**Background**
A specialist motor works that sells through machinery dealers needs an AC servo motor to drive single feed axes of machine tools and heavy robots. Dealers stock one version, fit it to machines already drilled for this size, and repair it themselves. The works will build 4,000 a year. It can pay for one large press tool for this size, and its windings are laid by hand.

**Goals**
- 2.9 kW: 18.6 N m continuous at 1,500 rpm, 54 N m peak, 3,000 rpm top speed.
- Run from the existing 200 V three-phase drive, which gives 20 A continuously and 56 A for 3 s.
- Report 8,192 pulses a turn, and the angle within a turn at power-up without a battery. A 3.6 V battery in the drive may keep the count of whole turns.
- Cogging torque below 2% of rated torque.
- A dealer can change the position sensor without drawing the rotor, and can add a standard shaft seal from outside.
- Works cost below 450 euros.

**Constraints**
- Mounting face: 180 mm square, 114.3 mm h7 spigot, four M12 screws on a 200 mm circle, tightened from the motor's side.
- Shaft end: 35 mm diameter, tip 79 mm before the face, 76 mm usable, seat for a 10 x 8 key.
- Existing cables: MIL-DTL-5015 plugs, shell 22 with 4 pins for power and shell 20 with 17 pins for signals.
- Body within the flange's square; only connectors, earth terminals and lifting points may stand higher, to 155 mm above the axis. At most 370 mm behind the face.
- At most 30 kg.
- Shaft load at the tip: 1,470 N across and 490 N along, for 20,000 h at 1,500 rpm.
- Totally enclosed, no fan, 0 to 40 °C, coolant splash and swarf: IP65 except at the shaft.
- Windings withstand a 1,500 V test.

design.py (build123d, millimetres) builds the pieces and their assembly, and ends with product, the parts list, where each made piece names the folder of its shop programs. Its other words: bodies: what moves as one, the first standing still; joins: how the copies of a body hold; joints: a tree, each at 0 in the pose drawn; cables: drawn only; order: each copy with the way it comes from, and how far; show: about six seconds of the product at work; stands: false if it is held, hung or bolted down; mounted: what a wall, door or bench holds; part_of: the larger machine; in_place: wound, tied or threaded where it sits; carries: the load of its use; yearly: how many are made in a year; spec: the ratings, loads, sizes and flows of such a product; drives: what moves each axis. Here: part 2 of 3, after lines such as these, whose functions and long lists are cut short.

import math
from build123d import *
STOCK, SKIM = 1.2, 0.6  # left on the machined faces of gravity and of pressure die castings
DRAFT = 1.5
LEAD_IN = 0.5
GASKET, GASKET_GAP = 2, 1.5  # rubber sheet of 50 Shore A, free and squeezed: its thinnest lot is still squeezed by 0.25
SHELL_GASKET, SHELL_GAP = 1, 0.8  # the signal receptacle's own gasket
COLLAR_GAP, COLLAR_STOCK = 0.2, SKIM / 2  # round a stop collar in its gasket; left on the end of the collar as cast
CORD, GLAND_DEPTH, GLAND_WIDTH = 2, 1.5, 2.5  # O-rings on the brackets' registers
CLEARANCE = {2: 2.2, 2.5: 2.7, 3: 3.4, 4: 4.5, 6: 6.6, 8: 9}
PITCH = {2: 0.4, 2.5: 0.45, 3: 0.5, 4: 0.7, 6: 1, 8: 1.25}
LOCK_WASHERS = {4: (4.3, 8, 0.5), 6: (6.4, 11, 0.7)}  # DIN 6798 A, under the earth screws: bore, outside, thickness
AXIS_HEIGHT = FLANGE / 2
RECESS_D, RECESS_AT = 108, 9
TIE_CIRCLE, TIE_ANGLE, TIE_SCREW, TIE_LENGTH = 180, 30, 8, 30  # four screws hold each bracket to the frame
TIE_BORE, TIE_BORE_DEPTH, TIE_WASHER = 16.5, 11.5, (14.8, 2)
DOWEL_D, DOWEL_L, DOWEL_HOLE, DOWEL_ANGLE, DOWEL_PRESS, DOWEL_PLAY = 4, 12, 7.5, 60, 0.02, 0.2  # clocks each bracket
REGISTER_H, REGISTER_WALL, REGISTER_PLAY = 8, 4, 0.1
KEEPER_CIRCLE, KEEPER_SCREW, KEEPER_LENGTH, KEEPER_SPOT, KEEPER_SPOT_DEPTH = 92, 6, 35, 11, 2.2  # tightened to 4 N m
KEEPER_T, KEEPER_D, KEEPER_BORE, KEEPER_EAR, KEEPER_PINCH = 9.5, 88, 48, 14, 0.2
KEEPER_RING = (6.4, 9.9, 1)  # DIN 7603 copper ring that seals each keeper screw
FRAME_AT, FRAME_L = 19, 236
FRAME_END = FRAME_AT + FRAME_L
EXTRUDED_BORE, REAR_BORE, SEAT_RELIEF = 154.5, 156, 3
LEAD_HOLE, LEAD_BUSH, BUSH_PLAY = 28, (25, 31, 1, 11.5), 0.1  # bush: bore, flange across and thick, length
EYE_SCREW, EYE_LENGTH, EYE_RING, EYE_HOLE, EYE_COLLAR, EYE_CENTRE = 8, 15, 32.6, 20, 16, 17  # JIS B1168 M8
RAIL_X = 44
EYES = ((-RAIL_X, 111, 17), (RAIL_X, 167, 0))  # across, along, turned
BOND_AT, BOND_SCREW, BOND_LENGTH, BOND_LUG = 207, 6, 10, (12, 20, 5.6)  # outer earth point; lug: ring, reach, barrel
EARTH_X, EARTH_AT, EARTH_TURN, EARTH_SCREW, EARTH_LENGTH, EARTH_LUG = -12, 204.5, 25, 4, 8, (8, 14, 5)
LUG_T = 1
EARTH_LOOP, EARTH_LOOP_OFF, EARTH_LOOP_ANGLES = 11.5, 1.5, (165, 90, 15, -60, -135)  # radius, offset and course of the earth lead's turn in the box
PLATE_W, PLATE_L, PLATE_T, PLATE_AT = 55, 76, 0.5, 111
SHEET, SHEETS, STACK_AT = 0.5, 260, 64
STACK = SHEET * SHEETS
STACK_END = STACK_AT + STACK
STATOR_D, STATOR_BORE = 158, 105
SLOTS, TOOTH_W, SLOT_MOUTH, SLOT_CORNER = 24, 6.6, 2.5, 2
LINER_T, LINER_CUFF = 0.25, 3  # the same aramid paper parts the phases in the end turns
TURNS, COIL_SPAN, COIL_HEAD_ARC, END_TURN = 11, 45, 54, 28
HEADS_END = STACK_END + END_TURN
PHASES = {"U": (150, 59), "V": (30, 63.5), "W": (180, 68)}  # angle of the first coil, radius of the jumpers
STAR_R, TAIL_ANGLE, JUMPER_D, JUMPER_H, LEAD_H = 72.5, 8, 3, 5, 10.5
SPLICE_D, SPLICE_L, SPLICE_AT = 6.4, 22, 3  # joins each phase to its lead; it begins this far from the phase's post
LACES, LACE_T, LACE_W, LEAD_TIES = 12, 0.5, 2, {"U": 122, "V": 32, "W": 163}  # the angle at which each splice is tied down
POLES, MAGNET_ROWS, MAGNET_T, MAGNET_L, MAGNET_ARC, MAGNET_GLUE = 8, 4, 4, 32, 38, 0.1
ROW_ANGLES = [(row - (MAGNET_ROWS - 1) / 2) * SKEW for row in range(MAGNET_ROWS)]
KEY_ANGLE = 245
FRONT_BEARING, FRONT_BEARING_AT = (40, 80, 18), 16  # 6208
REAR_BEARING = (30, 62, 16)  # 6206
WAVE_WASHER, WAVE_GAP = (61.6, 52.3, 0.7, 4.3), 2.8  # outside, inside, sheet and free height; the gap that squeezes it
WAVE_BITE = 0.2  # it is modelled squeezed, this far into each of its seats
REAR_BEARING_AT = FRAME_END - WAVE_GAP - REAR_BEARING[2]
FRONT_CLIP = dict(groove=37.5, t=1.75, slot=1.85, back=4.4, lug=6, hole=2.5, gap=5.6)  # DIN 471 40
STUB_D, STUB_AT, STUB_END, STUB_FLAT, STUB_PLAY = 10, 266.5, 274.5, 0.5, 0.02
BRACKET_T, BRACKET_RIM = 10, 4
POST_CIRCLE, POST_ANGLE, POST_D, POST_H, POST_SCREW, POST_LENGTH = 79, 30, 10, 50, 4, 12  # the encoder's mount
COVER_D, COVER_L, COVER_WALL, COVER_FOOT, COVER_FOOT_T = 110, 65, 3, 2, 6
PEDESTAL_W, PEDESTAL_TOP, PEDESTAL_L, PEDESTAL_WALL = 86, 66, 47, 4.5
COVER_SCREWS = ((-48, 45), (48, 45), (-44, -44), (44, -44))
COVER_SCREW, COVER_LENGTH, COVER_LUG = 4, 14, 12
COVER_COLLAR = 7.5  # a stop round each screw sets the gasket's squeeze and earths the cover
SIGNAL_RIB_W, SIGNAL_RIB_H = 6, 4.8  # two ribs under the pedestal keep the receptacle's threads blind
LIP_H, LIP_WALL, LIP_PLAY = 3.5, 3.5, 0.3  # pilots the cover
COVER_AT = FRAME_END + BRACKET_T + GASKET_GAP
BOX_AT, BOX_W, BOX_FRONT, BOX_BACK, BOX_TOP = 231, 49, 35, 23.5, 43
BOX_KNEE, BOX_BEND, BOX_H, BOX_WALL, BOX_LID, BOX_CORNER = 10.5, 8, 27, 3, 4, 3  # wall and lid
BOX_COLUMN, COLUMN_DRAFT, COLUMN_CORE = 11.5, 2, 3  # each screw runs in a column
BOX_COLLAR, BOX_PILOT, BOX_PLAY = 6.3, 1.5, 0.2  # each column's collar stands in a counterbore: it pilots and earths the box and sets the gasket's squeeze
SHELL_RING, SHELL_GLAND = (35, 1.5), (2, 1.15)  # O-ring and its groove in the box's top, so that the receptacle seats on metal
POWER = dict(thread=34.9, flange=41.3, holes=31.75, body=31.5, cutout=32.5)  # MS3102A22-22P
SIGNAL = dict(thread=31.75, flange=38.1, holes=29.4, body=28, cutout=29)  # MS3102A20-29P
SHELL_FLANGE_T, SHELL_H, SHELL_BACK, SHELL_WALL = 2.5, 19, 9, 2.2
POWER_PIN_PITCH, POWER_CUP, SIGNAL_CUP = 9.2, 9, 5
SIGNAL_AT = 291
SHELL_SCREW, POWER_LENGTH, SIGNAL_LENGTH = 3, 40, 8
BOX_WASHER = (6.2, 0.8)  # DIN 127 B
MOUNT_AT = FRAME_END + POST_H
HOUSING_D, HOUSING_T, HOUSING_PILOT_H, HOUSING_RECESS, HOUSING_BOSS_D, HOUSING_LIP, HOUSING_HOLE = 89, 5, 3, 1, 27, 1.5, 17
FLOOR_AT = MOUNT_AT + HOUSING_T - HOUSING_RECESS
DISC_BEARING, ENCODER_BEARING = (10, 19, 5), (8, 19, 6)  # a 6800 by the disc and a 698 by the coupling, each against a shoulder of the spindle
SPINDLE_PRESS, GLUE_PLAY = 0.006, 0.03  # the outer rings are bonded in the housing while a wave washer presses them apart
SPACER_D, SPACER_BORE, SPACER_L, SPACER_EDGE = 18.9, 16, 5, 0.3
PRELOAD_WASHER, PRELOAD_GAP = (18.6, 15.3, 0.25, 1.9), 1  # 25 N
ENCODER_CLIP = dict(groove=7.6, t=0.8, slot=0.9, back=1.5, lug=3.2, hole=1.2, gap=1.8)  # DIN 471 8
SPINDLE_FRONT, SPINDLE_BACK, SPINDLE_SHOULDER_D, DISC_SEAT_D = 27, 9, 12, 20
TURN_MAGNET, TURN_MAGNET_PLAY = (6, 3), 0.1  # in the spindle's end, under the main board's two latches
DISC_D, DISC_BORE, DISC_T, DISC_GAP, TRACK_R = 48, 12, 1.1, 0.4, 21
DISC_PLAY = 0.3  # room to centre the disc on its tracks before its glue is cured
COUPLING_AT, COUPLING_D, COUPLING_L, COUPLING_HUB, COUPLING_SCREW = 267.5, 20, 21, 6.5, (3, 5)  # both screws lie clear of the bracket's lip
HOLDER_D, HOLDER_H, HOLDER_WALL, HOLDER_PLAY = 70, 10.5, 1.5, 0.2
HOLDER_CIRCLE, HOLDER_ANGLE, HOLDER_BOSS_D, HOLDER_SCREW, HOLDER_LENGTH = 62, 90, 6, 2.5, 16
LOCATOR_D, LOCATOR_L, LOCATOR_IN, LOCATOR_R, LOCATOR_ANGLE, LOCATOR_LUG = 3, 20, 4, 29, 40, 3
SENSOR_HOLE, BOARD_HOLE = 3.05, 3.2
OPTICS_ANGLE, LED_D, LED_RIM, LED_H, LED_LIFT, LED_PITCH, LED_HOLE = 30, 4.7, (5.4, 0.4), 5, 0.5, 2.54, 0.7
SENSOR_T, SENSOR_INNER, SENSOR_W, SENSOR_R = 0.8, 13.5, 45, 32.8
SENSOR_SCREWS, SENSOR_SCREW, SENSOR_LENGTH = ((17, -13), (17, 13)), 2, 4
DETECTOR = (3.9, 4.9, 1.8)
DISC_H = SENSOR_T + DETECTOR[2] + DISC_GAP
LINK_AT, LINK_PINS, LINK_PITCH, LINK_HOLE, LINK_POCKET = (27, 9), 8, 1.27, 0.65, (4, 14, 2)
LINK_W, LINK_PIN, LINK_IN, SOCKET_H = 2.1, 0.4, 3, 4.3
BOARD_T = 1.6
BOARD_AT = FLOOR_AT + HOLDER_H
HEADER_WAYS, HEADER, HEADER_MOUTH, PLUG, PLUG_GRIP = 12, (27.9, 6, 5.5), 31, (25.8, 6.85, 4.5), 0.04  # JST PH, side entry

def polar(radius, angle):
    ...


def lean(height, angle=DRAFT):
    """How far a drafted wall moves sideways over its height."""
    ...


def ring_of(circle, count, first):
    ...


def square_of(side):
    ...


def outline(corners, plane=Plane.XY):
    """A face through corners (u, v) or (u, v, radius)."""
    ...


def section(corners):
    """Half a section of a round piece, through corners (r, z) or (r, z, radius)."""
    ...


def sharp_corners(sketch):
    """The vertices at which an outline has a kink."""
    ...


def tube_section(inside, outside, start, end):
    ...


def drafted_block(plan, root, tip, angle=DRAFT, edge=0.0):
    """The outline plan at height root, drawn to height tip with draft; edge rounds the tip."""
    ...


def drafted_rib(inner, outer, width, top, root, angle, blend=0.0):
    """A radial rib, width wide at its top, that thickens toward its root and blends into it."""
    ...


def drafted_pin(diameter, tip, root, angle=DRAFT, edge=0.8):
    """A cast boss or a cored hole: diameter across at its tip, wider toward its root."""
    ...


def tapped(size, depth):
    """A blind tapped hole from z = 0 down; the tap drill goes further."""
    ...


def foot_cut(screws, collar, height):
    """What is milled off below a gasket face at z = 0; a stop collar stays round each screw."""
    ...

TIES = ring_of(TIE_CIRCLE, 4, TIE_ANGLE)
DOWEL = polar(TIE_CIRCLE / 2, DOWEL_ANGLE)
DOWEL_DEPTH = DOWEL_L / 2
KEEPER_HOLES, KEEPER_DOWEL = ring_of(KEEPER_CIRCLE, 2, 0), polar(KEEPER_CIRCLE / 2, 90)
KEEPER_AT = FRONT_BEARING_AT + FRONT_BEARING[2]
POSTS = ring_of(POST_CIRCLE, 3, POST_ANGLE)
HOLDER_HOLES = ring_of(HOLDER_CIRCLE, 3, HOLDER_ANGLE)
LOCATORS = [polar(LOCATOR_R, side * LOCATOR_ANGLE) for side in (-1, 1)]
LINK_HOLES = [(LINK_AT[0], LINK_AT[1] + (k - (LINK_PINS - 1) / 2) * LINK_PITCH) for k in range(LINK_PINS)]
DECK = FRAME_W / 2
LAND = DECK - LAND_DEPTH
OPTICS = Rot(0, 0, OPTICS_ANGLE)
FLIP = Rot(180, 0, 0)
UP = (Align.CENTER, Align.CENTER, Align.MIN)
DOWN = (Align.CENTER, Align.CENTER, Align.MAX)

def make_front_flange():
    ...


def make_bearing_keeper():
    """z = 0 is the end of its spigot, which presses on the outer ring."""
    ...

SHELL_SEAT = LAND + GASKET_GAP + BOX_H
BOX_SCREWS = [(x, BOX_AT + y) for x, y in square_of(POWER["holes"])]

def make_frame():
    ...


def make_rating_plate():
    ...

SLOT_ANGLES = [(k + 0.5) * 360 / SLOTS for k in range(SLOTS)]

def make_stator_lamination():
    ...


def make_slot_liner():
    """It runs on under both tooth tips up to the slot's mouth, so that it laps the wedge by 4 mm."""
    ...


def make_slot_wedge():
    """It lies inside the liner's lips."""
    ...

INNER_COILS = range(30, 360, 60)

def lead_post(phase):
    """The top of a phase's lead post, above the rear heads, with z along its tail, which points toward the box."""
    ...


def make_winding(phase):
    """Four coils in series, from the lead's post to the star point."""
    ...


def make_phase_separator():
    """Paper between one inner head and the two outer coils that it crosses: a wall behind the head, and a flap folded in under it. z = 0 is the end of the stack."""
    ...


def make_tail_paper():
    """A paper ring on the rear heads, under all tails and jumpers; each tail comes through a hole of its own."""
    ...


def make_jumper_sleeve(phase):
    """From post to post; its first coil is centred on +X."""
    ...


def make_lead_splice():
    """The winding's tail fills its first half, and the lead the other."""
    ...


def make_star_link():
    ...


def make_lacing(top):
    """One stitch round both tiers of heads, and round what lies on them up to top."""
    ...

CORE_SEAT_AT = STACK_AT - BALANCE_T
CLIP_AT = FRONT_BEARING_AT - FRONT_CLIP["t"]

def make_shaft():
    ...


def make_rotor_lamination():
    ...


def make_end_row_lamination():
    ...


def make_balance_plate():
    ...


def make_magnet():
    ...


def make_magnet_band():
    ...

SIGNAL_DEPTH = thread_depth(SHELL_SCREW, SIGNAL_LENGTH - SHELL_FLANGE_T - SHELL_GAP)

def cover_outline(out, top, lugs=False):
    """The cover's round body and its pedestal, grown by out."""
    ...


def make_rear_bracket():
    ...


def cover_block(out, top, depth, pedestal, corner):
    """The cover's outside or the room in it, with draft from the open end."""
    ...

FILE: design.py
def cover_casting():
    top = PEDESTAL_TOP + 0.3 + lean(PEDESTAL_L)
    with BuildPart() as casting:
        add(cover_block(0, top, COVER_L, PEDESTAL_L, 5))
        add(drafted_block(cover_outline(COVER_FOOT, top + 0.3, lugs=True), -SKIM, COVER_FOOT_T, 2 * DRAFT))
        add(cover_block(-COVER_WALL, PEDESTAL_TOP - PEDESTAL_WALL + 1, COVER_L - COVER_WALL, PEDESTAL_L - COVER_WALL, 2), mode=Mode.SUBTRACT)
        with BuildSketch(mode=Mode.PRIVATE) as ribs, Locations([(x, PEDESTAL_TOP - PEDESTAL_WALL + 3) for x, _ in square_of(SIGNAL["holes"])[:2]]):
            RectangleRounded(SIGNAL_RIB_W, SIGNAL_RIB_H + 2, 2, align=(Align.CENTER, Align.MAX))
        for rib in ribs.faces():
            add(drafted_block(rib, PEDESTAL_L - COVER_WALL + 1, LIP_H + 2, 0.7, 1))
        with Locations(COVER_SCREWS):
            add(drafted_pin(COVER_COLLAR + 1, -GASKET_GAP - COLLAR_STOCK, -SKIM, 5, 0.2))
    return casting.part


def make_encoder_cover():
    with BuildPart() as cover:
        add(cover_casting())
        add(foot_cut(COVER_SCREWS, COVER_COLLAR, GASKET_GAP), mode=Mode.SUBTRACT)
        split(bisect_by=Plane.XZ.offset(-PEDESTAL_TOP), keep=Keep.TOP)
        with Locations(COVER_SCREWS):
            Hole(CLEARANCE[COVER_SCREW] / 2)
        with Locations(Pos(0, PEDESTAL_TOP, SIGNAL_AT - COVER_AT) * Rot(-90, 0, 0)):
            CounterSinkHole(SIGNAL["cutout"] / 2, SIGNAL["cutout"] / 2 + LEAD_IN, 10, 90)
            with Locations(square_of(SIGNAL["holes"])):
                add(tapped(SHELL_SCREW, SIGNAL_DEPTH), mode=Mode.SUBTRACT)
    return cover.part


def make_cover_gasket():
    with BuildPart() as gasket:
        with BuildSketch():
            add(cover_outline(COVER_FOOT, PEDESTAL_TOP, lugs=True))
            add(cover_outline(-COVER_WALL + 0.2, PEDESTAL_TOP - PEDESTAL_WALL + 1), mode=Mode.SUBTRACT)
            with Locations(COVER_SCREWS):
                Circle(COVER_COLLAR / 2 + COLLAR_GAP, mode=Mode.SUBTRACT)
        extrude(amount=GASKET)
    return gasket.part


# ---- Connector box: z is up from its foot, on the receptacle's axis
BOX_FEET = GASKET_GAP + BOX_PILOT


def box_base(inset=0.0):
    with BuildSketch() as base, Locations((0, (BOX_BACK - BOX_FRONT) / 2)):
        RectangleRounded(BOX_W - 2 * inset, BOX_FRONT + BOX_BACK - 2 * inset, max(BOX_CORNER - inset / 2, 1))
    return base.sketch


def box_body(wall, height):
    """A nearly upright skirt, which bends over into four sloping shoulders."""
    knee, taper = BOX_KNEE - wall / 2, lean(BOX_KNEE, DRAFT + wall / 2)
    flank = lambda foot, side: [(side * (foot - wall), -SKIM), (side * (foot - wall - taper), knee, BOX_BEND - wall), (side * (BOX_TOP / 2 - wall), height)]
    with BuildPart() as body:
        extrude(outline([*flank(BOX_BACK, 1), *reversed(flank(BOX_FRONT, -1))], Plane.YZ), BOX_W, both=True)
        extrude(outline([*flank(BOX_W / 2, 1), *reversed(flank(BOX_W / 2, -1))], Plane.XZ), BOX_W, both=True, mode=Mode.INTERSECT)
        fillet([edge for edge in body.edges() if edge.bounding_box().size.Z > 0.01], BOX_CORNER - wall / 2)
        if wall:
            fillet(body.faces().sort_by(Axis.Z)[-1].edges(), 1)
    return body.part


def box_columns():
    """The columns' plan: the front pair runs out into the side walls, the rear pair into the corners."""
    run = BOX_COLUMN
    with BuildSketch() as plan:
        for x, y in square_of(POWER["holes"]):
            with Locations((x + math.copysign(run / 2, x), y + (run / 2 if y > 0 else 0))):
                if y > 0:
                    RectangleRounded(BOX_COLUMN + run, BOX_COLUMN + run, BOX_COLUMN / 2)
                else:
                    SlotCenterToCenter(run, BOX_COLUMN)
    return plan.sketch


def box_casting():
    end, middle = -BOX_FEET - COLLAR_STOCK, (BOX_H - BOX_FEET) / 2
    with BuildPart() as room:
        add(box_body(BOX_WALL, BOX_H - BOX_LID))
        for column in box_columns().faces():
            add(drafted_block(column, BOX_H - BOX_LID, -SKIM, COLUMN_DRAFT), mode=Mode.SUBTRACT)
    with BuildPart() as casting:
        add(box_body(0, BOX_H + SKIM))
        add(room.part, mode=Mode.SUBTRACT)
        with Locations(square_of(POWER["holes"])):
            add(drafted_pin(BOX_COLLAR + 1, end, -SKIM, 5, 0.2))
            for tip, root in ((middle - 0.5, end), (middle + 0.5, BOX_H + SKIM)):
                add(drafted_pin(COLUMN_CORE, tip, root, COLUMN_DRAFT), mode=Mode.SUBTRACT)
        revolve(section([(0, BOX_H - BOX_LID), (POWER["cutout"] / 2, BOX_H - BOX_LID), (POWER["cutout"] / 2 + 0.4, BOX_H + SKIM), (0, BOX_H + SKIM)]), Axis.Z, mode=Mode.SUBTRACT)
    return casting.part


def make_connector_box():
    with BuildPart() as box:
        add(box_casting())
        add(foot_cut(square_of(POWER["holes"]), BOX_COLLAR, BOX_FEET), mode=Mode.SUBTRACT)
        split(bisect_by=Plane.XY.offset(BOX_H), keep=Keep.BOTTOM)
        revolve(tube_section(SHELL_RING[0], SHELL_RING[0] + 2 * SHELL_GLAND[0], BOX_H - SHELL_GLAND[1], BOX_H), Axis.Z, mode=Mode.SUBTRACT)
        with Locations(square_of(POWER["holes"])):
            Hole(CLEARANCE[SHELL_SCREW] / 2)
    return box.part


def make_box_gasket():
    with BuildPart() as gasket:
        with BuildSketch(mode=Mode.PRIVATE) as window:
            add(box_base(BOX_WALL + 0.5))
            add(box_columns(), mode=Mode.SUBTRACT)
            fillet(sharp_corners(window), 1)
        with BuildSketch():
            add(box_base())
            add(window.sketch, mode=Mode.SUBTRACT)
            with Locations(square_of(POWER["holes"])):
                Circle(BOX_COLLAR / 2 + COLLAR_GAP, mode=Mode.SUBTRACT)
        extrude(amount=GASKET)
    return gasket.part


# ---- Encoder: z = 0 is the floor of the housing's recess
DISC_BEARING_Z = -HOUSING_LIP - DISC_BEARING[2]
SPINDLE_STEP = DISC_BEARING_Z - SPACER_L - PRELOAD_GAP
HOUSING_FRONT = SPINDLE_STEP - ENCODER_BEARING[2]
HOUSING_FOOT = HOUSING_RECESS - HOUSING_T
HOUSING_OUTSIDE = [(HOUSING_BOSS_D / 2 - LEAD_IN, HOUSING_FRONT), (HOUSING_BOSS_D / 2, HOUSING_FRONT + LEAD_IN), (HOUSING_BOSS_D / 2, HOUSING_FOOT - HOUSING_PILOT_H),
                   (HOLDER_D / 2 - 0.015 - LEAD_IN, HOUSING_FOOT - HOUSING_PILOT_H), (HOLDER_D / 2 - 0.015, HOUSING_FOOT - HOUSING_PILOT_H + LEAD_IN), (HOLDER_D / 2 - 0.015, HOUSING_FOOT),
                   (HOUSING_D / 2, HOUSING_FOOT), (HOUSING_D / 2, HOUSING_RECESS)]
HOUSING_BORE = [(ENCODER_BEARING[1] / 2 + 0.3, HOUSING_FRONT), ((ENCODER_BEARING[1] + GLUE_PLAY) / 2, HOUSING_FRONT + 0.3), ((ENCODER_BEARING[1] + GLUE_PLAY) / 2, -HOUSING_LIP),
                (HOUSING_HOLE / 2, -HOUSING_LIP), (HOUSING_HOLE / 2, 0)]
HOLDER_SEAT = [((HOLDER_D + HOLDER_PLAY) / 2 + 0.3, HOUSING_RECESS), ((HOLDER_D + HOLDER_PLAY) / 2, HOUSING_RECESS - 0.3), ((HOLDER_D + HOLDER_PLAY) / 2, 0)]
SPINDLE_END_R = (ENCODER_BEARING[0] - STUB_PLAY) / 2
SPINDLE_BACK_END = [((DISC_BORE - DISC_PLAY) / 2 - LEAD_IN, SPINDLE_BACK), ((DISC_BORE - DISC_PLAY) / 2, SPINDLE_BACK - LEAD_IN), ((DISC_BORE - DISC_PLAY) / 2, DISC_H), (DISC_SEAT_D / 2, DISC_H)]


def spindle_front_end(stock=0.0):
    """stock is what the bearing seats keep before grinding."""
    small, large = ((bearing[0] + SPINDLE_PRESS) / 2 + stock for bearing in (ENCODER_BEARING, DISC_BEARING))
    return [(SPINDLE_END_R - 0.3, -SPINDLE_FRONT), (SPINDLE_END_R, 0.3 - SPINDLE_FRONT), (SPINDLE_END_R, HOUSING_FRONT - ENCODER_CLIP["t"]), (small, HOUSING_FRONT), (small, SPINDLE_STEP),
            (large - stock - 0.3, SPINDLE_STEP), (large, SPINDLE_STEP + 0.3 + stock), (large, -HOUSING_LIP), (SPINDLE_SHOULDER_D / 2, -HOUSING_LIP), (SPINDLE_SHOULDER_D / 2, 1), (DISC_SEAT_D / 2, 1)]


def make_encoder_housing():
    with BuildPart() as housing:
        revolve(section([*HOUSING_OUTSIDE, *HOLDER_SEAT, *reversed(HOUSING_BORE)]), Axis.Z)
        with Locations(POSTS):
            Hole(CLEARANCE[POST_SCREW] / 2)
        with Locations(HOLDER_HOLES):
            Hole(HOLDER_SCREW / 2)
        with Locations(OPTICS), Locations(SENSOR_SCREWS):
            Hole(SENSOR_SCREW / 2)
        with Locations(OPTICS), Locations(LOCATORS):
            CounterSinkHole((LOCATOR_D - DOWEL_PRESS) / 2, LOCATOR_D / 2 + 0.3, counter_sink_angle=90)
        with BuildSketch(), Locations(OPTICS * Pos(*LINK_AT)):
            SlotOverall(LINK_POCKET[1], LINK_POCKET[0], rotation=90)
        extrude(amount=-LINK_POCKET[2], mode=Mode.SUBTRACT)
    return housing.part


def make_encoder_spindle():
    with BuildPart() as spindle:
        revolve(section([(0, -SPINDLE_FRONT), *spindle_front_end(), *reversed(SPINDLE_BACK_END), (0, SPINDLE_BACK)]), Axis.Z)
        revolve(tube_section(ENCODER_CLIP["groove"], DISC_SEAT_D, HOUSING_FRONT - ENCODER_CLIP["slot"], HOUSING_FRONT), Axis.Z, mode=Mode.SUBTRACT)
        with Locations((0, 0, SPINDLE_BACK)):
            Hole((TURN_MAGNET[0] + TURN_MAGNET_PLAY) / 2, TURN_MAGNET[1])
    return spindle.part


def make_bearing_spacer():
    with BuildPart() as spacer:
        revolve(tube_section(SPACER_BORE, SPACER_D, 0, SPACER_L), Axis.Z)
        chamfer(spacer.edges().filter_by(GeomType.CIRCLE).sort_by(SortBy.RADIUS)[-2:], SPACER_EDGE)
    return spacer.part


def make_code_disc():
    with BuildPart() as disc:
        revolve(section([(DISC_BORE / 2 + 0.2, 0), (DISC_D / 2, 0), (DISC_D / 2, DISC_T), (DISC_BORE / 2, DISC_T), (DISC_BORE / 2, 0.2)]), Axis.Z)
    return disc.part


def holder_boss(reach):
    """The plan of a boss that reaches out to the holder's wall."""
    with BuildSketch() as boss:
        Circle(HOLDER_BOSS_D / 2)
        Rectangle(reach, HOLDER_BOSS_D, align=(Align.MIN, Align.CENTER))
    return boss.sketch


def make_emitter_holder():
    outer, taper, arm = HOLDER_D / 2 - 0.1, lean(HOLDER_H, 0.8), HOLDER_H - LED_H
    emitter = polar(TRACK_R, OPTICS_ANGLE)
    with BuildPart() as holder:
        revolve(section([(outer - taper, 0), (outer, HOLDER_H), (outer - HOLDER_WALL - taper, HOLDER_H), (outer - HOLDER_WALL, 0)]), Axis.Z)
        with PolarLocations(HOLDER_CIRCLE / 2, len(HOLDER_HOLES), HOLDER_ANGLE):
            add(drafted_block(holder_boss(outer - 1 - HOLDER_CIRCLE / 2), HOLDER_H, 0, 0.8))
        with Locations([OPTICS * Rot(0, 0, side * LOCATOR_ANGLE) * Pos(LOCATOR_R, 0) for side in (-1, 1)]):
            add(drafted_block(holder_boss(outer - 1 - LOCATOR_R), HOLDER_H, HOLDER_H - LOCATOR_LUG, 0.8))
            add(drafted_pin(BOARD_HOLE, HOLDER_H - LOCATOR_LUG - 1, HOLDER_H, 0.8), mode=Mode.SUBTRACT)
        with Locations(emitter):
            add(drafted_pin(LED_RIM[0] + 2 * HOLDER_WALL, arm, HOLDER_H, 1, 0.5))
        add(drafted_rib(TRACK_R + 2, outer - 1, 2, arm + 0.5, HOLDER_H, OPTICS_ANGLE))
        with Locations(HOLDER_HOLES):
            add(drafted_pin(CLEARANCE[HOLDER_SCREW], -1, HOLDER_H, 0.8), mode=Mode.SUBTRACT)
        with Locations((*emitter, HOLDER_H)):
            CounterBoreHole(LED_D / 2 + 0.1, LED_RIM[0] / 2 + 0.15, LED_LIFT + LED_RIM[1] + 0.1)
    return holder.part


def make_sensor_board():
    with BuildPart() as board:
        with BuildSketch() as shape:
            with Locations((SENSOR_INNER, 0)):
                Rectangle(SENSOR_R, SENSOR_W, align=(Align.MIN, Align.CENTER))
            Circle(SENSOR_R, mode=Mode.INTERSECT)
            fillet(sharp_corners(shape), 1)
            with Locations(SENSOR_SCREWS):
                Circle(CLEARANCE[SENSOR_SCREW] / 2, mode=Mode.SUBTRACT)
            with Locations(LOCATORS):
                Circle(SENSOR_HOLE / 2, mode=Mode.SUBTRACT)
            with Locations(LINK_HOLES):
                Circle(LINK_HOLE / 2, mode=Mode.SUBTRACT)
        extrude(amount=SENSOR_T)
    return board.part


def make_main_board():
    with BuildPart() as board:
        with BuildSketch():
            Circle(HOLDER_D / 2)
            with Locations(HOLDER_HOLES):
                Circle(CLEARANCE[HOLDER_SCREW] / 2, mode=Mode.SUBTRACT)
            with Locations(OPTICS):
                with Locations(LOCATORS):
                    Circle(BOARD_HOLE / 2, mode=Mode.SUBTRACT)
                with Locations(LINK_HOLES):
                    Circle(LINK_HOLE / 2, mode=Mode.SUBTRACT)
                with Locations((TRACK_R, -LED_PITCH / 2), (TRACK_R, LED_PITCH / 2)):
                    Circle(LED_HOLE / 2, mode=Mode.SUBTRACT)
        extrude(amount=BOARD_T)
    return board.part


# ---- Bought parts
CAP_HEADS = {4: (7, 3), 6: (10, 5), 8: (13, 6)}  # ISO 4762: head, key
PAN_HEADS = {2: (4, 1.6), 2.5: (5, 2.1), 3: (5.6, 2.4), 4: (8, 3.1), 6: (12, 4.6)}  # ISO 7045: head, height


def shank(size, length):
    tip = min(0.12 * size, 0.6)
    return [(0, -length), (size / 2 - tip, -length), (size / 2, tip - length), (size / 2, 0)]


def make_cap_screw(size, length):
    head, key = CAP_HEADS[size]
    with BuildPart() as screw:
        revolve(section([*shank(size, length), (head / 2, 0), (head / 2, 0.9 * size), (head / 2 - 0.1 * size, size), (0, size)]), Axis.Z)
        with BuildSketch(Plane.XY.offset(size)):
            RegularPolygon(key / 2, 6, major_radius=False)
        extrude(amount=-0.55 * size, mode=Mode.SUBTRACT)
    return screw.part


def make_pan_screw(size, length):
    head, height = PAN_HEADS[size]
    with BuildPart() as screw:
        revolve(section([*shank(size, length), (head / 2, 0), (head / 2, height, 0.55 * height), (0, height)]), Axis.Z)
        with BuildSketch(Plane.XY.offset(height)):
            Rectangle(0.5 * head, 0.12 * head)
            Rectangle(0.12 * head, 0.5 * head)
        extrude(amount=-0.55 * height, mode=Mode.SUBTRACT)
    return screw.part


def make_set_screw(size, length):
    with BuildPart() as screw:
        revolve(section([*shank(size, length), (0, 0)]), Axis.Z)
        with BuildSketch():
            RegularPolygon(size / 4, 6, major_radius=False)
        extrude(amount=-size / 2, mode=Mode.SUBTRACT)
    return screw.part


def make_sealing_ring():
    bore, outside, thick = KEEPER_RING
    with BuildPart() as ring:
        revolve(tube_section(bore, outside, 0, thick), Axis.Z)
    return ring.part


def make_lead_bush():
    """z = 0 is the underside of its flange."""
    bore, flange, thick, length = LEAD_BUSH
    r = (LEAD_HOLE - BUSH_PLAY) / 2
    with BuildPart() as bush:
        revolve(section([(bore / 2, thick, 0.8), (flange / 2, thick), (flange / 2, 0), (r, 0), (r, -length, 0.4), (bore / 2, -length, 0.8)]), Axis.Z)
    return bush.part


def make_serrated_washer(size):
    """Pressed flat, as under its screw."""
    bore, outside, thick = LOCK_WASHERS[size]
    with BuildPart() as washer:
        revolve(tube_section(bore, outside, 0, thick), Axis.Z)
        with PolarLocations(outside / 2, 12):
            Box((outside - bore) / 2, 0.3, thick, align=UP, mode=Mode.SUBTRACT)
    return washer.part


def make_spring_washer(bore, outside, thick):
    """Pressed flat, with the widest bore that DIN 127 allows."""
    with BuildPart() as washer:
        revolve(tube_section(bore, outside, 0, thick), Axis.Z)
        with Locations(Location((outside / 2, 0, thick / 2), (30, 0, 0))):
            Box(outside * 0.6, thick / 4, 4 * thick, mode=Mode.SUBTRACT)
    return washer.part


def make_dowel(diameter, length):
    with BuildPart() as dowel:
        Cylinder(diameter / 2, length, align=UP)
        chamfer(dowel.edges().filter_by(GeomType.CIRCLE), diameter / 10)
    return dowel.part


def make_turn_magnet():
    with BuildPart() as magnet:
        Cylinder(TURN_MAGNET[0] / 2, TURN_MAGNET[1], align=UP)
        chamfer(magnet.edges().filter_by(GeomType.CIRCLE), 0.3)
    return magnet.part


def make_eyebolt():
    wire = (EYE_RING - EYE_HOLE) / 2
    with BuildPart() as eyebolt:
        revolve(section([*shank(EYE_SCREW, EYE_LENGTH), (EYE_COLLAR / 2, 0), (EYE_COLLAR / 2, 4.5, 1), (wire / 2, 6.5), (0, 6.5)]), Axis.Z)
        with Locations(Location((0, 0, EYE_CENTRE), (90, -90, 0)) * Rot(0, 90, 0)):
            Torus((EYE_RING - wire) / 2, wire / 2)
    return eyebolt.part


def make_lug(size, lug):
    ring, reach, barrel = lug
    with BuildPart() as terminal:
        with BuildSketch():
            Circle(ring / 2)
            Rectangle(reach - 1, 0.7 * barrel, align=(Align.MIN, Align.CENTER))
            Circle(size / 2 + 0.15, mode=Mode.SUBTRACT)
        extrude(amount=LUG_T)
        with BuildSketch(Plane.YZ.offset(reach)), Locations((0, barrel / 2 + 0.05)):
            Circle(barrel / 2)
            Circle(barrel / 2 - LUG_T + 0.1, mode=Mode.SUBTRACT)
        extrude(amount=-6.5)
    return terminal.part


def make_o_ring(bore, cord=CORD):
    with BuildPart() as ring:
        Torus((bore + cord) / 2, cord / 2)
    return ring.part


def ball_track(bearing, play=0.0):
    """The room through which the balls run."""
    bore, outside, width = bearing
    with BuildSketch(Plane.XZ) as ball, Locations(((bore + outside) / 4, width / 2)):
        Circle(0.15 * (outside - bore) + play)
    return ball.sketch


def make_inner_ring(bearing):
    bore, outside, width = bearing
    r, land, edge = bore / 2, bore / 2 + 0.16 * (outside - bore), min(outside / 80, 1) + 0.1
    with BuildPart() as ring:
        revolve(section([(r + edge, 0), (land, 0), (land, width), (r + edge, width), (r, width - edge), (r, edge)]), Axis.Z)
        revolve(ball_track(bearing, 0.03), Axis.Z, mode=Mode.SUBTRACT)
    return ring.part


def make_outer_ring(bearing):
    """The outer ring, with the balls, cage and both shields as one body."""
    bore, outside, width = bearing
    r, land, shield, edge = outside / 2, outside / 2 - 0.13 * (outside - bore), bore / 2 + 0.16 * (outside - bore) + 0.05, min(outside / 80, 1) + 0.1
    with BuildPart() as ring:
        revolve(section([(shield, 0.3), (land, 0.3), (land, 0), (r - edge, 0), (r, edge), (r, width - edge), (r - edge, width), (land, width), (land, width - 0.3), (shield, width - 0.3)]), Axis.Z)
        revolve(ball_track(bearing), Axis.Z)
    return ring.part


def make_circlip(groove, t, back, lug, hole, gap, **_):
    inner, across = groove / 2, gap / 2 + hole
    with BuildPart() as clip:
        with BuildSketch():
            with Locations((0, 0.2 * back)):
                Circle(inner + 0.8 * back)
            with Locations((-across, -0.6 * inner), (across, -0.6 * inner)):
                Rectangle(2 * hole, inner + lug, align=(Align.CENTER, Align.MAX))
            Circle(inner + lug, mode=Mode.INTERSECT)
            Circle(inner, mode=Mode.SUBTRACT)
            Rectangle(gap, inner + 2 * lug, align=(Align.CENTER, Align.MAX), mode=Mode.SUBTRACT)
            down = math.sqrt((inner + lug - hole) ** 2 - across**2)
            with Locations((-across, -down), (across, -down)):
                Circle(hole / 2, mode=Mode.SUBTRACT)
        extrude(amount=t)
    return clip.part


def make_wave_washer(washer_size, gap):
    outside, inside, sheet, _ = washer_size
    wave = (gap - sheet) / 2 + WAVE_BITE
    rim = lambda d: Edge.make_spline([(*polar(d / 2, a), wave + wave * math.cos(math.radians(3 * a))) for a in range(0, 360, 10)], periodic=True)
    with BuildPart() as washer:
        extrude(Face.make_surface_from_curves(rim(inside), rim(outside)), amount=sheet, dir=(0, 0, 1))
    return washer.part


def shell_plate(size, hole):
    with BuildSketch() as plate:
        RectangleRounded(size["flange"], size["flange"], 3)
        Circle(hole / 2, mode=Mode.SUBTRACT)
        with Locations(square_of(size["holes"])):
            Circle(SHELL_SCREW / 2 + 0.1, mode=Mode.SUBTRACT)
    return plate.sketch


def insert_section(size):
    """An insert, with the collar by which its shell holds it."""
    r, face = size["body"] / 2 - 1.5, SHELL_FLANGE_T + 2
    return section([(0, -SHELL_BACK), (r, -SHELL_BACK), (r, -4), (r + 0.6, -4), (r + 0.6, -1), (r, -1), (r, face), (0, face)])


def make_receptacle_shell(size):
    """z = 0 is the underside of its flange."""
    r, top = size["thread"] / 2, SHELL_FLANGE_T + SHELL_H
    with BuildPart() as shell:
        extrude(shell_plate(size, size["body"] - 1), SHELL_FLANGE_T)
        revolve(section([(0, -SHELL_BACK), (size["body"] / 2, -SHELL_BACK), (size["body"] / 2, 1), (r - 0.8, 1), (r - 0.8, SHELL_FLANGE_T + 2), (r, SHELL_FLANGE_T + 2.8), (r, top - 1), (r - 1, top),
                         (r - SHELL_WALL, top), (r - SHELL_WALL, SHELL_FLANGE_T + 2), (0, SHELL_FLANGE_T + 2)]), Axis.Z)
        revolve(insert_section(size), Axis.Z, mode=Mode.SUBTRACT)
        with Locations((0, 1 - r + SHELL_WALL - 0.6, SHELL_FLANGE_T + 2)):
            Box(2, 2, SHELL_H - 3, align=UP)  # the key that turns a plug the right way
    return shell.part


def make_receptacle_gasket(size):
    with BuildPart() as gasket:
        extrude(shell_plate(size, size["cutout"]), SHELL_GASKET)
    return gasket.part


def make_power_insert():
    with BuildPart() as insert:
        revolve(insert_section(POWER), Axis.Z)
        with Locations(square_of(POWER_PIN_PITCH)):
            add(make_power_contact(), mode=Mode.SUBTRACT)
    return insert.part


def make_power_contact():
    """A size 8 pin with its solder cup."""
    cup, face, tip = -SHELL_BACK - POWER_CUP, SHELL_FLANGE_T + 2, SHELL_FLANGE_T + SHELL_H - 3
    with BuildPart() as contact:
        revolve(section([(0, cup + 6), (2, cup + 6), (2, cup), (2.5, cup), (2.5, -4), (3, -4), (3, -1), (2.5, -1), (2.5, face), (1.8, face), (1.8, tip, 1.5), (0, tip)]), Axis.Z)
    return contact.part


def make_signal_insert():
    """The insert with its 17 size 16 pins and their cups."""
    with BuildPart() as insert:
        revolve(insert_section(SIGNAL), Axis.Z)
        with Locations([(x, y, -SHELL_BACK - SIGNAL_CUP) for x, y in [*ring_of(19, 12, 15), *ring_of(9, 5, 90)]]):
            Cylinder(0.8, SIGNAL_CUP + SHELL_BACK + SHELL_FLANGE_T + SHELL_H - 4, align=UP)
    return insert.part


COUPLING_SETS = (COUPLING_HUB / 2, COUPLING_L - COUPLING_HUB / 2)


def make_coupling():
    r, folds = COUPLING_D / 2, 8
    step = (COUPLING_L - 2 * COUPLING_HUB) / folds
    bellows = [(r - (2.5 if k % 2 == 0 else 0.8), COUPLING_HUB + k * step) for k in range(folds + 1)]
    with BuildPart() as coupling:
        revolve(section([(STUB_D / 2, 0), (r, 0), (r, COUPLING_HUB), *bellows, (r, COUPLING_L - COUPLING_HUB), (r, COUPLING_L), (ENCODER_BEARING[0] / 2, COUPLING_L), (ENCODER_BEARING[0] / 2, COUPLING_L - COUPLING_HUB),
                         *((x - 0.5, z) for x, z in reversed(bellows)), (STUB_D / 2, COUPLING_HUB)]), Axis.Z)
        with Locations([Pos(r, 0, z) * Rot(0, 90, 0) for z in COUPLING_SETS]):
            Cylinder(COUPLING_SCREW[0] / 2, r, align=DOWN, mode=Mode.SUBTRACT)
    return coupling.part


def make_emitter():
    """z = 0 is the underside of its rim, and it shines along +z through its lens."""
    can, lens = LED_H - 1.2, LED_D / 2 - 0.35
    with BuildPart() as led:
        revolve(section([(0, 0), (LED_RIM[0] / 2, 0), (LED_RIM[0] / 2, LED_RIM[1]), (LED_D / 2, LED_RIM[1]), (LED_D / 2, can), (lens, can), (lens, LED_H, 1.1), (0, LED_H)]), Axis.Z)
        with Locations((0, -LED_PITCH / 2), (0, LED_PITCH / 2)):
            Cylinder(0.225, LED_LIFT + BOARD_T + 1, align=DOWN)
    return led.part


def make_detector():
    with BuildPart() as chip:
        Box(*DETECTOR, align=UP)
        with GridLocations(0, LINK_PITCH, 1, 4):
            Box(6, 0.4, 0.25, align=UP)
    return chip.part


def make_board_link():
    """A pin header; z = 0 is the top of the sensor board."""
    tail = SENSOR_T + 0.8
    with BuildPart() as link:
        Box(LINK_W, LINK_PINS * LINK_PITCH, 1, align=UP)
        with Locations((0, 0, -tail)), GridLocations(0, LINK_PITCH, 1, LINK_PINS):
            Box(LINK_PIN, LINK_PIN, tail + HOLDER_H - SENSOR_T - SOCKET_H + LINK_IN, align=UP)
    return link.part


def make_link_socket():
    """Each of its ways has a funnel for the header's pin; z = 0 is the underside of the main board."""
    with BuildPart() as socket:
        Box(LINK_W, LINK_PINS * LINK_PITCH + 0.4, SOCKET_H, align=DOWN)
        with GridLocations(0, LINK_PITCH, 1, LINK_PINS):
            Box(LINK_PIN, LINK_PIN, BOARD_T + 0.8, align=UP)
        with Locations((0, 0, -SOCKET_H)), GridLocations(0, LINK_PITCH, 1, LINK_PINS):
            Box(LINK_PIN, LINK_PIN, LINK_IN + 0.5, align=UP, mode=Mode.SUBTRACT)
            Cone(0.55, 0, 0.7, align=UP, mode=Mode.SUBTRACT)
    return socket.part


def plug_body(grow):
    """The plug with its polarising rib; y = 0 is the header's mouth."""
    with BuildPart() as body:
        with Locations((0, HEADER[1] - 1, HEADER[2] / 2)):
            Box(PLUG[0] + grow, PLUG[1], PLUG[2] + grow, align=(Align.CENTER, Align.MAX, Align.CENTER))
        with Locations((PLUG[0] / 4, HEADER[1] - 1, HEADER[2] / 2)):
            Box(1.5 + grow, PLUG[1], PLUG[2] / 2 + 0.2 + grow / 2, align=(Align.CENTER, Align.MAX, Align.MIN))
    return body.part


def make_header():
    with BuildPart() as header:
        Box(*HEADER, align=(Align.CENTER, Align.MIN, Align.MIN))
        add(plug_body(0), mode=Mode.SUBTRACT)
        with Locations((0, HEADER[1])), GridLocations(2, 0, HEADER_WAYS, 1):
            Box(0.5, 2.6, 0.4, align=(Align.CENTER, Align.MIN, Align.MIN))
    return header.part


def make_plug():
    with BuildPart() as plug:
        add(plug_body(PLUG_GRIP))
    return plug.part


# ---- Places
MOTOR = Plane(origin=(0, 0, AXIS_HEIGHT), x_dir=(-1, 0, 0), z_dir=(0, 1, 0)).location


def on_axis(at, angle=0, offset=(0, 0)):
    return MOTOR * Pos(0, 0, at) * Rot(0, 0, angle) * Pos(*offset)


def on_rotor(at, angle=0):
    return on_axis(at, KEY_ANGLE + angle)


def on_top(across, along, height=DECK, turned=0):
    return Pos(across, along, AXIS_HEIGHT + height) * Rot(0, 0, turned)


def copies(name, count, first=1):
    return [f"{name}-{k}" for k in range(first, first + count)]


def way(*stations):
    """A cable's points, each (x, y, z, direction) about the motor's axis."""
    return [["stator", [-x, z, AXIS_HEIGHT + y], [-d[0], d[2], d[1]]] for x, y, z, d in stations]


def outward(angle):
    """The way from the motor's axis at this angle."""
    return [-polar(1, angle)[0], 0, polar(1, angle)[1]]


def tail_way(phase):
    """The way in which a phase's tail and its splice point."""
    x, y, _ = Plane(lead_post(phase)).z_dir
    return x, y, 0


def phase_lead(phase, pin, *stations):
    """From inside its splice along the end turns and up through the bush, by stations (x, y, z, heading). It is cut to length, and stays 20 mm from the bearing hub."""
    cup = POWER_PINS[pin]
    in_splice = [(*(Pos(0, 0, HEADS_END) * lead_post(phase) * Pos(0, 0, SPLICE_AT + along)).position, tail_way(phase)) for along in (SPLICE_L / 2, SPLICE_L)]
    return way(*in_splice, *((x, y, z, (*polar(1, heading), 0)) for x, y, z, heading in stations), (cup[0], CUP, BOX_AT + cup[1], (0, 1, 0)))


def earth_lead():
    """From its lug it winds once round the phase leads, as slack to hold the box aside, and ends at the side of pin D's cup."""
    heading = polar(1, EARTH_TURN)
    lug = (EARTH_X + EARTH_LUG[1] * heading[0], EARTH_AT + EARTH_LUG[1] * heading[1])
    stations = [(-lug[0], LAND + EARTH_LUG[2] / 2, lug[1], (-heading[0], 0, heading[1]))]
    across, along = (-math.copysign(EARTH_LOOP_OFF, side) for side in POWER_PINS["D"])
    for k, angle in enumerate(EARTH_LOOP_ANGLES):
        (x, y), (dx, dy) = polar(EARTH_LOOP, angle), polar(1, angle - 90)
        stations.append((across + x, CUP - 4.5 + 1.5 * k, BOX_AT + along + y, (dx, 0.1, dy)))
    return way(*stations)


SIGNAL_SEAT = PEDESTAL_TOP + SHELL_GAP
SQUEEZE, SHELL_SQUEEZE = (GASKET - GASKET_GAP) / 2, (SHELL_GASKET - SHELL_GAP) / 2
RING_AT = REGISTER_H / 2 - 0.2
PIN, CUP = POWER_PIN_PITCH / 2, SHELL_SEAT - SHELL_BACK - POWER_CUP
# MIL-STD-1651 insert 22-22: on the pins' face the letters run clockwise from the shell's key, which looks toward the flange
POWER_PINS = {"A": (PIN, -PIN), "B": (PIN, PIN), "C": (-PIN, PIN), "D": (-PIN, -PIN)}
PLUG_Y, PLUG_AT = HEADER[1] - 1 - PLUG[1] - HEADER_MOUTH, BOARD_AT + BOARD_T + HEADER[2] / 2
FRONT, REAR, ABOVE = [0, -1, 0], [0, 1, 0], [0, 0, 1]
KEY_WAY, LEAD_AT = outward(KEY_ANGLE), HEADS_END + LEAD_H

ROW_L, ROW_SHEETS = STACK / MAGNET_ROWS, SHEETS // MAGNET_ROWS
MAGNET_PLACES = [(STACK_AT + (row + 0.5) * ROW_L, skew + pole * 360 / POLES) for row, skew in enumerate(ROW_ANGLES) for pole in range(POLES)]
STATOR_SHEETS = copies("Stator lamination", SHEETS)
ROTOR_SHEETS = [*copies("End row lamination", ROW_SHEETS), *copies("Rotor lamination", 2 * ROW_SHEETS), *copies("End row lamination", ROW_SHEETS, ROW_SHEETS + 1)]
MAGNETS, LINERS, WEDGES, LACING = copies("Magnet", POLES * MAGNET_ROWS), copies("Slot liner", SLOTS), copies("Slot wedge", SLOTS), copies("Lacing", 2 * LACES)
WINDINGS, SPLICES, LEAD_LACING = [f"Winding {phase}-1" for phase in PHASES], copies("Lead splice", len(PHASES)), copies("Lead tie", len(PHASES))
SEPARATORS = copies("Phase separator", 2 * len(INNER_COILS))
SLEEVES = {phase: copies(f"Jumper sleeve {phase}", POLES // 2 - 1) for phase in PHASES}
POWER_UNIT = ["Power shell-1", "Power insert-1", *copies("Power contact", 4)]
SIGNAL_UNIT = ["Signal shell-1", "Signal insert-1"]


def row_places(*rows):
    """The places of these rows' sheets; the front two rows lie turned over."""
    return [on_rotor(STACK_AT + row * ROW_L + k * SHEET, ROW_ANGLES[row]) * (Pos(0, 0, SHEET) * FLIP if ROW_ANGLES[row] < 0 else Pos()) for row in rows for k in range(ROW_SHEETS)]


def sleeve_places(phase):
    return [on_axis(HEADS_END, PHASES[phase][0] + k * 720 / POLES) for k in range(POLES // 2 - 1)]


def phase_at(angle):
    """The winding whose coil is centred nearest to this angle."""
    return "Winding {}-1".format(min(PHASES, key=lambda phase: abs(math.remainder(angle - PHASES[phase][0], 720 / POLES))))


def put(names, side, travel, **more):
    return {"put": [names] if isinstance(names, str) else names, "from": side, "travel": travel, **more}


def made(folder, material, finish, **more):
    return {"folder": folder, "material": material, "finish": finish, **more}


def bought(name, material, finish, grams, **more):
    return {"bought": name, "material": material, "finish": finish, "grams": grams, **more}


def fastener(standard, size, length, finish="blackened steel"):
    return {"bought": f"{standard} M{size}x{length}", "finish": finish}


def serrated_washer(size, grams):
    return bought("serrated lock washer M{}, DIN 6798 A, {} x {} x {}".format(size, *LOCK_WASHERS[size]), "spring steel", "zinc steel", grams)


def thread(size, start, end, male=False):
    return {"male": male, "d": size, "pitch": PITCH[size], "from": start, "to": end}


if __name__ == "__main__":
    stator_sheet, liner, wedge, separator = make_stator_lamination(), make_slot_liner(), make_slot_wedge(), make_phase_separator()
    lace, lead_tie, splice = make_lacing(END_TURN + LINER_T), make_lacing(END_TURN + LEAD_H + SPLICE_D / 2), make_lead_splice()
    sleeve_u, sleeve_v, sleeve_w = (make_jumper_sleeve(phase) for phase in PHASES)
    middle_sheet, end_sheet, magnet = make_rotor_lamination(), make_end_row_lamination(), make_magnet()
    tie_screw, tie_washer, keeper_screw = make_cap_screw(TIE_SCREW, TIE_LENGTH), make_spring_washer(TIE_SCREW + 0.5, *TIE_WASHER), make_cap_screw(KEEPER_SCREW, KEEPER_LENGTH)
    sealing_ring, box_washer, locator = make_sealing_ring(), make_spring_washer(SHELL_SCREW + 0.4, *BOX_WASHER), make_dowel(LOCATOR_D, LOCATOR_L)
    cover_screw, post_screw = make_cap_screw(COVER_SCREW, COVER_LENGTH), make_cap_screw(POST_SCREW, POST_LENGTH)
    power_screw, signal_screw = make_pan_screw(SHELL_SCREW, POWER_LENGTH), make_pan_screw(SHELL_SCREW, SIGNAL_LENGTH)
    holder_screw, sensor_screw, set_screw = make_pan_screw(HOLDER_SCREW, HOLDER_LENGTH), make_pan_screw(SENSOR_SCREW, SENSOR_LENGTH), make_set_screw(*COUPLING_SCREW)
    balance_plate, dowel, eyebolt, contact = make_balance_plate(), make_dowel(DOWEL_D, DOWEL_L), make_eyebolt(), make_power_contact()
    set_heights = (STUB_D / 2 - STUB_FLAT, SPINDLE_END_R)
    assembly = Compound(children=[
        on_axis(FRAME_AT) * make_frame(),  # Frame-1
        on_axis(0) * make_front_flange(),  # Front flange-1
        on_axis(FRAME_END) * make_rear_bracket(),  # Rear bracket-1
        *[on_axis(TIE_BORE_DEPTH, offset=p) * FLIP * tie_washer for p in TIES],  # Spring washer
        *[on_axis(FRAME_END + BRACKET_T, offset=p) * tie_washer for p in TIES],  # Spring washer
        *[on_axis(TIE_BORE_DEPTH - TIE_WASHER[1], offset=p) * FLIP * tie_screw for p in TIES],  # Frame screw
        *[on_axis(FRAME_END + BRACKET_T + TIE_WASHER[1], offset=p) * tie_screw for p in TIES],  # Frame screw
        on_axis(FRAME_AT - DOWEL_DEPTH, offset=DOWEL) * dowel,  # Dowel-1
        on_axis(FRAME_END - DOWEL_DEPTH, offset=DOWEL) * dowel,  # Dowel-2
        on_axis(KEEPER_AT + KEEPER_T - DOWEL_L, offset=KEEPER_DOWEL) * dowel,  # Dowel-3
        on_axis(FRAME_AT + RING_AT) * make_o_ring(STATOR_D - 2 * CORD),  # Front O-ring-1
        on_axis(FRAME_END - RING_AT) * make_o_ring(REAR_BORE - 2 * CORD),  # Rear O-ring-1
        *[on_axis(STACK_END - (k + 1) * SHEET) * stator_sheet for k in range(SHEETS)],  # Stator lamination
        *[on_axis(STACK_AT, angle) * liner for angle in SLOT_ANGLES],  # Slot liner
        *[on_axis(STACK_AT, angle) * wedge for angle in SLOT_ANGLES],  # Slot wedge
        on_axis(STACK_AT) * make_winding("U"),  # Winding U-1
        on_axis(STACK_AT) * make_winding("V"),  # Winding V-1
        on_axis(STACK_AT) * make_winding("W"),  # Winding W-1
        *[on_axis(STACK_AT, angle) * FLIP * separator for angle in INNER_COILS],  # Phase separator
        *[on_axis(STACK_END, angle) * separator for angle in INNER_COILS],  # Phase separator
        on_axis(HEADS_END) * make_tail_paper(),  # Tail paper-1
        *[place * sleeve_u for place in sleeve_places("U")],  # Jumper sleeve U
        *[place * sleeve_v for place in sleeve_places("V")],  # Jumper sleeve V
        *[place * sleeve_w for place in sleeve_places("W")],  # Jumper sleeve W
        on_axis(HEADS_END) * make_star_link(),  # Star link-1
        *[on_axis(HEADS_END) * lead_post(phase) * Pos(0, 0, SPLICE_AT) * splice for phase in PHASES],  # Lead splice
        *[on_axis(STACK_END, angle) * lead_tie for angle in LEAD_TIES.values()],  # Lead tie
        *[on_axis(STACK_AT, (k + 0.5) * 360 / LACES) * FLIP * lace for k in range(LACES)],  # Lacing
        *[on_axis(STACK_END, (k + 0.5) * 360 / LACES) * lace for k in range(LACES)],  # Lacing
        on_rotor(0) * make_shaft(),  # Shaft-1
        *[on_rotor(at) * balance_plate for at in (CORE_SEAT_AT, STACK_END)],  # Balance plate
        *[place * middle_sheet for place in row_places(1, 2)],  # Rotor lamination
        *[place * end_sheet for place in row_places(0, 3)],  # End row lamination
        *[on_rotor(at, angle) * magnet for at, angle in MAGNET_PLACES],  # Magnet
        on_rotor(STACK_AT) * make_magnet_band(),  # Magnet band-1
        on_rotor(FRONT_BEARING_AT) * make_inner_ring(FRONT_BEARING),  # Front inner ring-1
        on_axis(FRONT_BEARING_AT) * make_outer_ring(FRONT_BEARING),  # Front outer ring-1
        on_rotor(CLIP_AT) * make_circlip(**FRONT_CLIP),  # Shaft circlip-1
        on_axis(KEEPER_AT) * make_bearing_keeper(),  # Bearing keeper-1
        *[on_axis(RECESS_AT + KEEPER_SPOT_DEPTH, offset=p) * FLIP * sealing_ring for p in KEEPER_HOLES],  # Sealing ring
        *[on_axis(RECESS_AT + KEEPER_SPOT_DEPTH - KEEPER_RING[2], offset=p) * FLIP * keeper_screw for p in KEEPER_HOLES],  # Keeper screw
        on_rotor(REAR_BEARING_AT) * make_inner_ring(REAR_BEARING),  # Rear inner ring-1
        on_axis(REAR_BEARING_AT) * make_outer_ring(REAR_BEARING),  # Rear outer ring-1
        on_axis(FRAME_END - WAVE_GAP - WAVE_BITE) * make_wave_washer(WAVE_WASHER, WAVE_GAP),  # Wave washer-1
        on_rotor(COUPLING_AT) * make_coupling(),  # Coupling-1
        *[on_rotor(COUPLING_AT + z) * Pos(r + COUPLING_SCREW[1], 0) * Rot(0, 90, 0) * set_screw for z, r in zip(COUPLING_SETS, set_heights)],  # Set screw
        on_axis(FLOOR_AT) * make_encoder_housing(),  # Encoder housing-1
        *[on_axis(MOUNT_AT + HOUSING_T, offset=p) * post_screw for p in POSTS],  # Mount screw
        *[on_axis(FLOOR_AT - LOCATOR_IN, OPTICS_ANGLE, p) * locator for p in LOCATORS],  # Encoder dowel
        on_rotor(FLOOR_AT + DISC_BEARING_Z) * make_inner_ring(DISC_BEARING),  # Disc inner ring-1
        on_axis(FLOOR_AT + DISC_BEARING_Z) * make_outer_ring(DISC_BEARING),  # Disc outer ring-1
        on_axis(FLOOR_AT + DISC_BEARING_Z - SPACER_L) * make_bearing_spacer(),  # Bearing spacer-1
        on_axis(FLOOR_AT + SPINDLE_STEP - WAVE_BITE) * make_wave_washer(PRELOAD_WASHER, PRELOAD_GAP),  # Preload washer-1
        on_rotor(FLOOR_AT + HOUSING_FRONT) * make_inner_ring(ENCODER_BEARING),  # Encoder inner ring-1
        on_axis(FLOOR_AT + HOUSING_FRONT) * make_outer_ring(ENCODER_BEARING),  # Encoder outer ring-1
        on_rotor(FLOOR_AT) * make_encoder_spindle(),  # Encoder spindle-1
        on_rotor(FLOOR_AT + HOUSING_FRONT - ENCODER_CLIP["t"]) * make_circlip(**ENCODER_CLIP),  # Spindle circlip-1
        on_rotor(FLOOR_AT + DISC_H) * make_code_disc(),  # Code disc-1
        on_rotor(FLOOR_AT + SPINDLE_BACK - TURN_MAGNET[1]) * make_turn_magnet(),  # Turn magnet-1
        on_axis(FLOOR_AT, OPTICS_ANGLE) * make_sensor_board(),  # Sensor board-1
        on_axis(FLOOR_AT + SENSOR_T, OPTICS_ANGLE, (TRACK_R, 0)) * make_detector(),  # Detector-1
        on_axis(FLOOR_AT + SENSOR_T, OPTICS_ANGLE, LINK_AT) * make_board_link(),  # Board link-1
        *[on_axis(FLOOR_AT + SENSOR_T, OPTICS_ANGLE, p) * sensor_screw for p in SENSOR_SCREWS],  # Sensor screw
        on_axis(FLOOR_AT) * make_emitter_holder(),  # Emitter holder-1
        on_axis(BOARD_AT - LED_LIFT, OPTICS_ANGLE, (TRACK_R, 0)) * FLIP * make_emitter(),  # Emitter-1
        on_axis(BOARD_AT, OPTICS_ANGLE, LINK_AT) * make_link_socket(),  # Link socket-1
        on_axis(BOARD_AT) * make_main_board(),  # Main board-1
        *[on_axis(BOARD_AT + BOARD_T, offset=p) * holder_screw for p in HOLDER_HOLES],  # Board screw
        on_axis(BOARD_AT + BOARD_T, offset=(0, -HEADER_MOUTH)) * make_header(),  # Header-1
        on_axis(BOARD_AT + BOARD_T, offset=(0, -HEADER_MOUTH)) * make_plug(),  # Harness plug-1
        on_axis(FRAME_END + BRACKET_T - SQUEEZE) * make_cover_gasket(),  # Cover gasket-1
        on_axis(COVER_AT) * make_encoder_cover(),  # Encoder cover-1
        *[on_axis(COVER_AT + COVER_FOOT_T, offset=p) * cover_screw for p in COVER_SCREWS],  # Cover screw
        on_top(0, SIGNAL_AT, PEDESTAL_TOP - SHELL_SQUEEZE) * make_receptacle_gasket(SIGNAL),  # Signal gasket-1
        on_top(0, SIGNAL_AT, SIGNAL_SEAT) * make_receptacle_shell(SIGNAL),  # Signal shell-1
        on_top(0, SIGNAL_AT, SIGNAL_SEAT) * make_signal_insert(),  # Signal insert-1
        *[on_top(x, SIGNAL_AT + y, SIGNAL_SEAT + SHELL_FLANGE_T) * signal_screw for x, y in square_of(SIGNAL["holes"])],  # Signal screw
        on_top(0, BOX_AT, LAND) * make_lead_bush(),  # Lead bush-1
        on_top(EARTH_X, EARTH_AT, LAND, EARTH_TURN) * make_lug(EARTH_SCREW, EARTH_LUG),  # Earth lug-1
        on_top(EARTH_X, EARTH_AT, LAND + LUG_T) * make_serrated_washer(EARTH_SCREW),  # Earth washer-1
        on_top(EARTH_X, EARTH_AT, LAND + LUG_T + LOCK_WASHERS[EARTH_SCREW][2]) * make_pan_screw(EARTH_SCREW, EARTH_LENGTH),  # Earth screw-1
        on_top(0, BOX_AT, LAND - SQUEEZE) * make_box_gasket(),  # Box gasket-1
        on_top(0, BOX_AT, LAND + GASKET_GAP) * make_connector_box(),  # Connector box-1
        on_top(0, BOX_AT, SHELL_SEAT - SHELL_GLAND[1] / 2) * make_o_ring(*SHELL_RING),  # Power O-ring-1
        on_top(0, BOX_AT, SHELL_SEAT) * make_receptacle_shell(POWER),  # Power shell-1
        on_top(0, BOX_AT, SHELL_SEAT) * make_power_insert(),  # Power insert-1
        *[on_top(x, BOX_AT + y, SHELL_SEAT) * contact for x, y in square_of(POWER_PIN_PITCH)],  # Power contact
        *[on_top(x, y, SHELL_SEAT + SHELL_FLANGE_T) * box_washer for x, y in BOX_SCREWS],  # Box washer
        *[on_top(x, y, SHELL_SEAT + SHELL_FLANGE_T + BOX_WASHER[1]) * power_screw for x, y in BOX_SCREWS],  # Box screw
        on_top(-RAIL_X, BOND_AT, turned=90) * make_lug(BOND_SCREW, BOND_LUG),  # Bonding lug-1
        on_top(-RAIL_X, BOND_AT, DECK + LUG_T) * make_serrated_washer(BOND_SCREW),  # Bonding washer-1
        on_top(-RAIL_X, BOND_AT, DECK + LUG_T + LOCK_WASHERS[BOND_SCREW][2]) * make_pan_screw(BOND_SCREW, BOND_LENGTH),  # Bonding screw-1
        *[on_top(x, y, turned=turned) * eyebolt for x, y, turned in EYES],  # Eyebolt
        on_top(0, PLATE_AT) * make_rating_plate(),  # Rating plate-1
    ])

BLACK = "#1b1e22 paint"
POWER_NAME, SIGNAL_NAME = "box receptacle MS3102A22-22P, 4 pins, 500 V 46 A", "box receptacle MS3102A20-29P, 17 pins, 13 A"
FRONT_NAME, REAR_NAME = "ball bearing 6208-2RS, 40 x 80 x 18", "ball bearing 6206-2RS, 30 x 62 x 16"
WIRE_NAME = f"stator winding: enamelled copper wire, class F, {POLES // 2} x {TURNS} turns of 4.5 mm2, 200 V 20 A"

product = {
    "name": "AC servo motor, 2.9 kW, 180 mm flange",
    "yearly": 4000,
    "pieces": {
        "Frame": made("frame", "aluminium 6063-T6", BLACK),
        "Front flange": made("front_flange", "aluminium A356", "aluminium"),
        "Rear bracket": made("rear_bracket", "aluminium A356", BLACK),
        "Encoder cover": made("encoder_cover", "aluminium A380", BLACK),
        "Connector box": made("connector_box", "aluminium A380", BLACK),
        "Shaft": made("shaft", "steel C45", "bright steel"),
        "Stator lamination": made("stator_lamination", "electrical steel M400-50A", "steel"),
        "Rotor lamination": made("rotor_lamination", "electrical steel M400-50A", "steel"),
        "End row lamination": made("end_row_lamination", "electrical steel M400-50A", "steel"),
        "Balance plate": made("balance_plate", "aluminium 5052-H32", "aluminium"),
        "Bearing keeper": made("bearing_keeper", "mild steel S235", "zinc steel"),
        "Encoder housing": made("encoder_housing", "aluminium 6061-T6", "aluminium"),
        "Encoder spindle": made("encoder_spindle", "stainless steel 303", "stainless steel"),
        "Bearing spacer": made("bearing_spacer", "stainless steel 303", "stainless steel"),
        "Emitter holder": made("emitter_holder", "PBT-GF30", "black plastic"),
        "Sensor board": made("sensor_board", "FR4", "green"),
        "Main board": made("main_board", "FR4", "green"),
        "Box gasket": made("box_gasket", "rubber NBR", "black rubber"),
        "Cover gasket": made("cover_gasket", "rubber NBR", "black rubber"),
        "Rating plate": made("rating_plate", "aluminium 1050-H14", "aluminium"),
        # only the wire, paper, cord and tape are bought: the maker winds, cuts, laces and bands with them
        **{f"Winding {phase}": bought(f"phase {phase} {WIRE_NAME}", "copper", "copper", 830) for phase in PHASES},
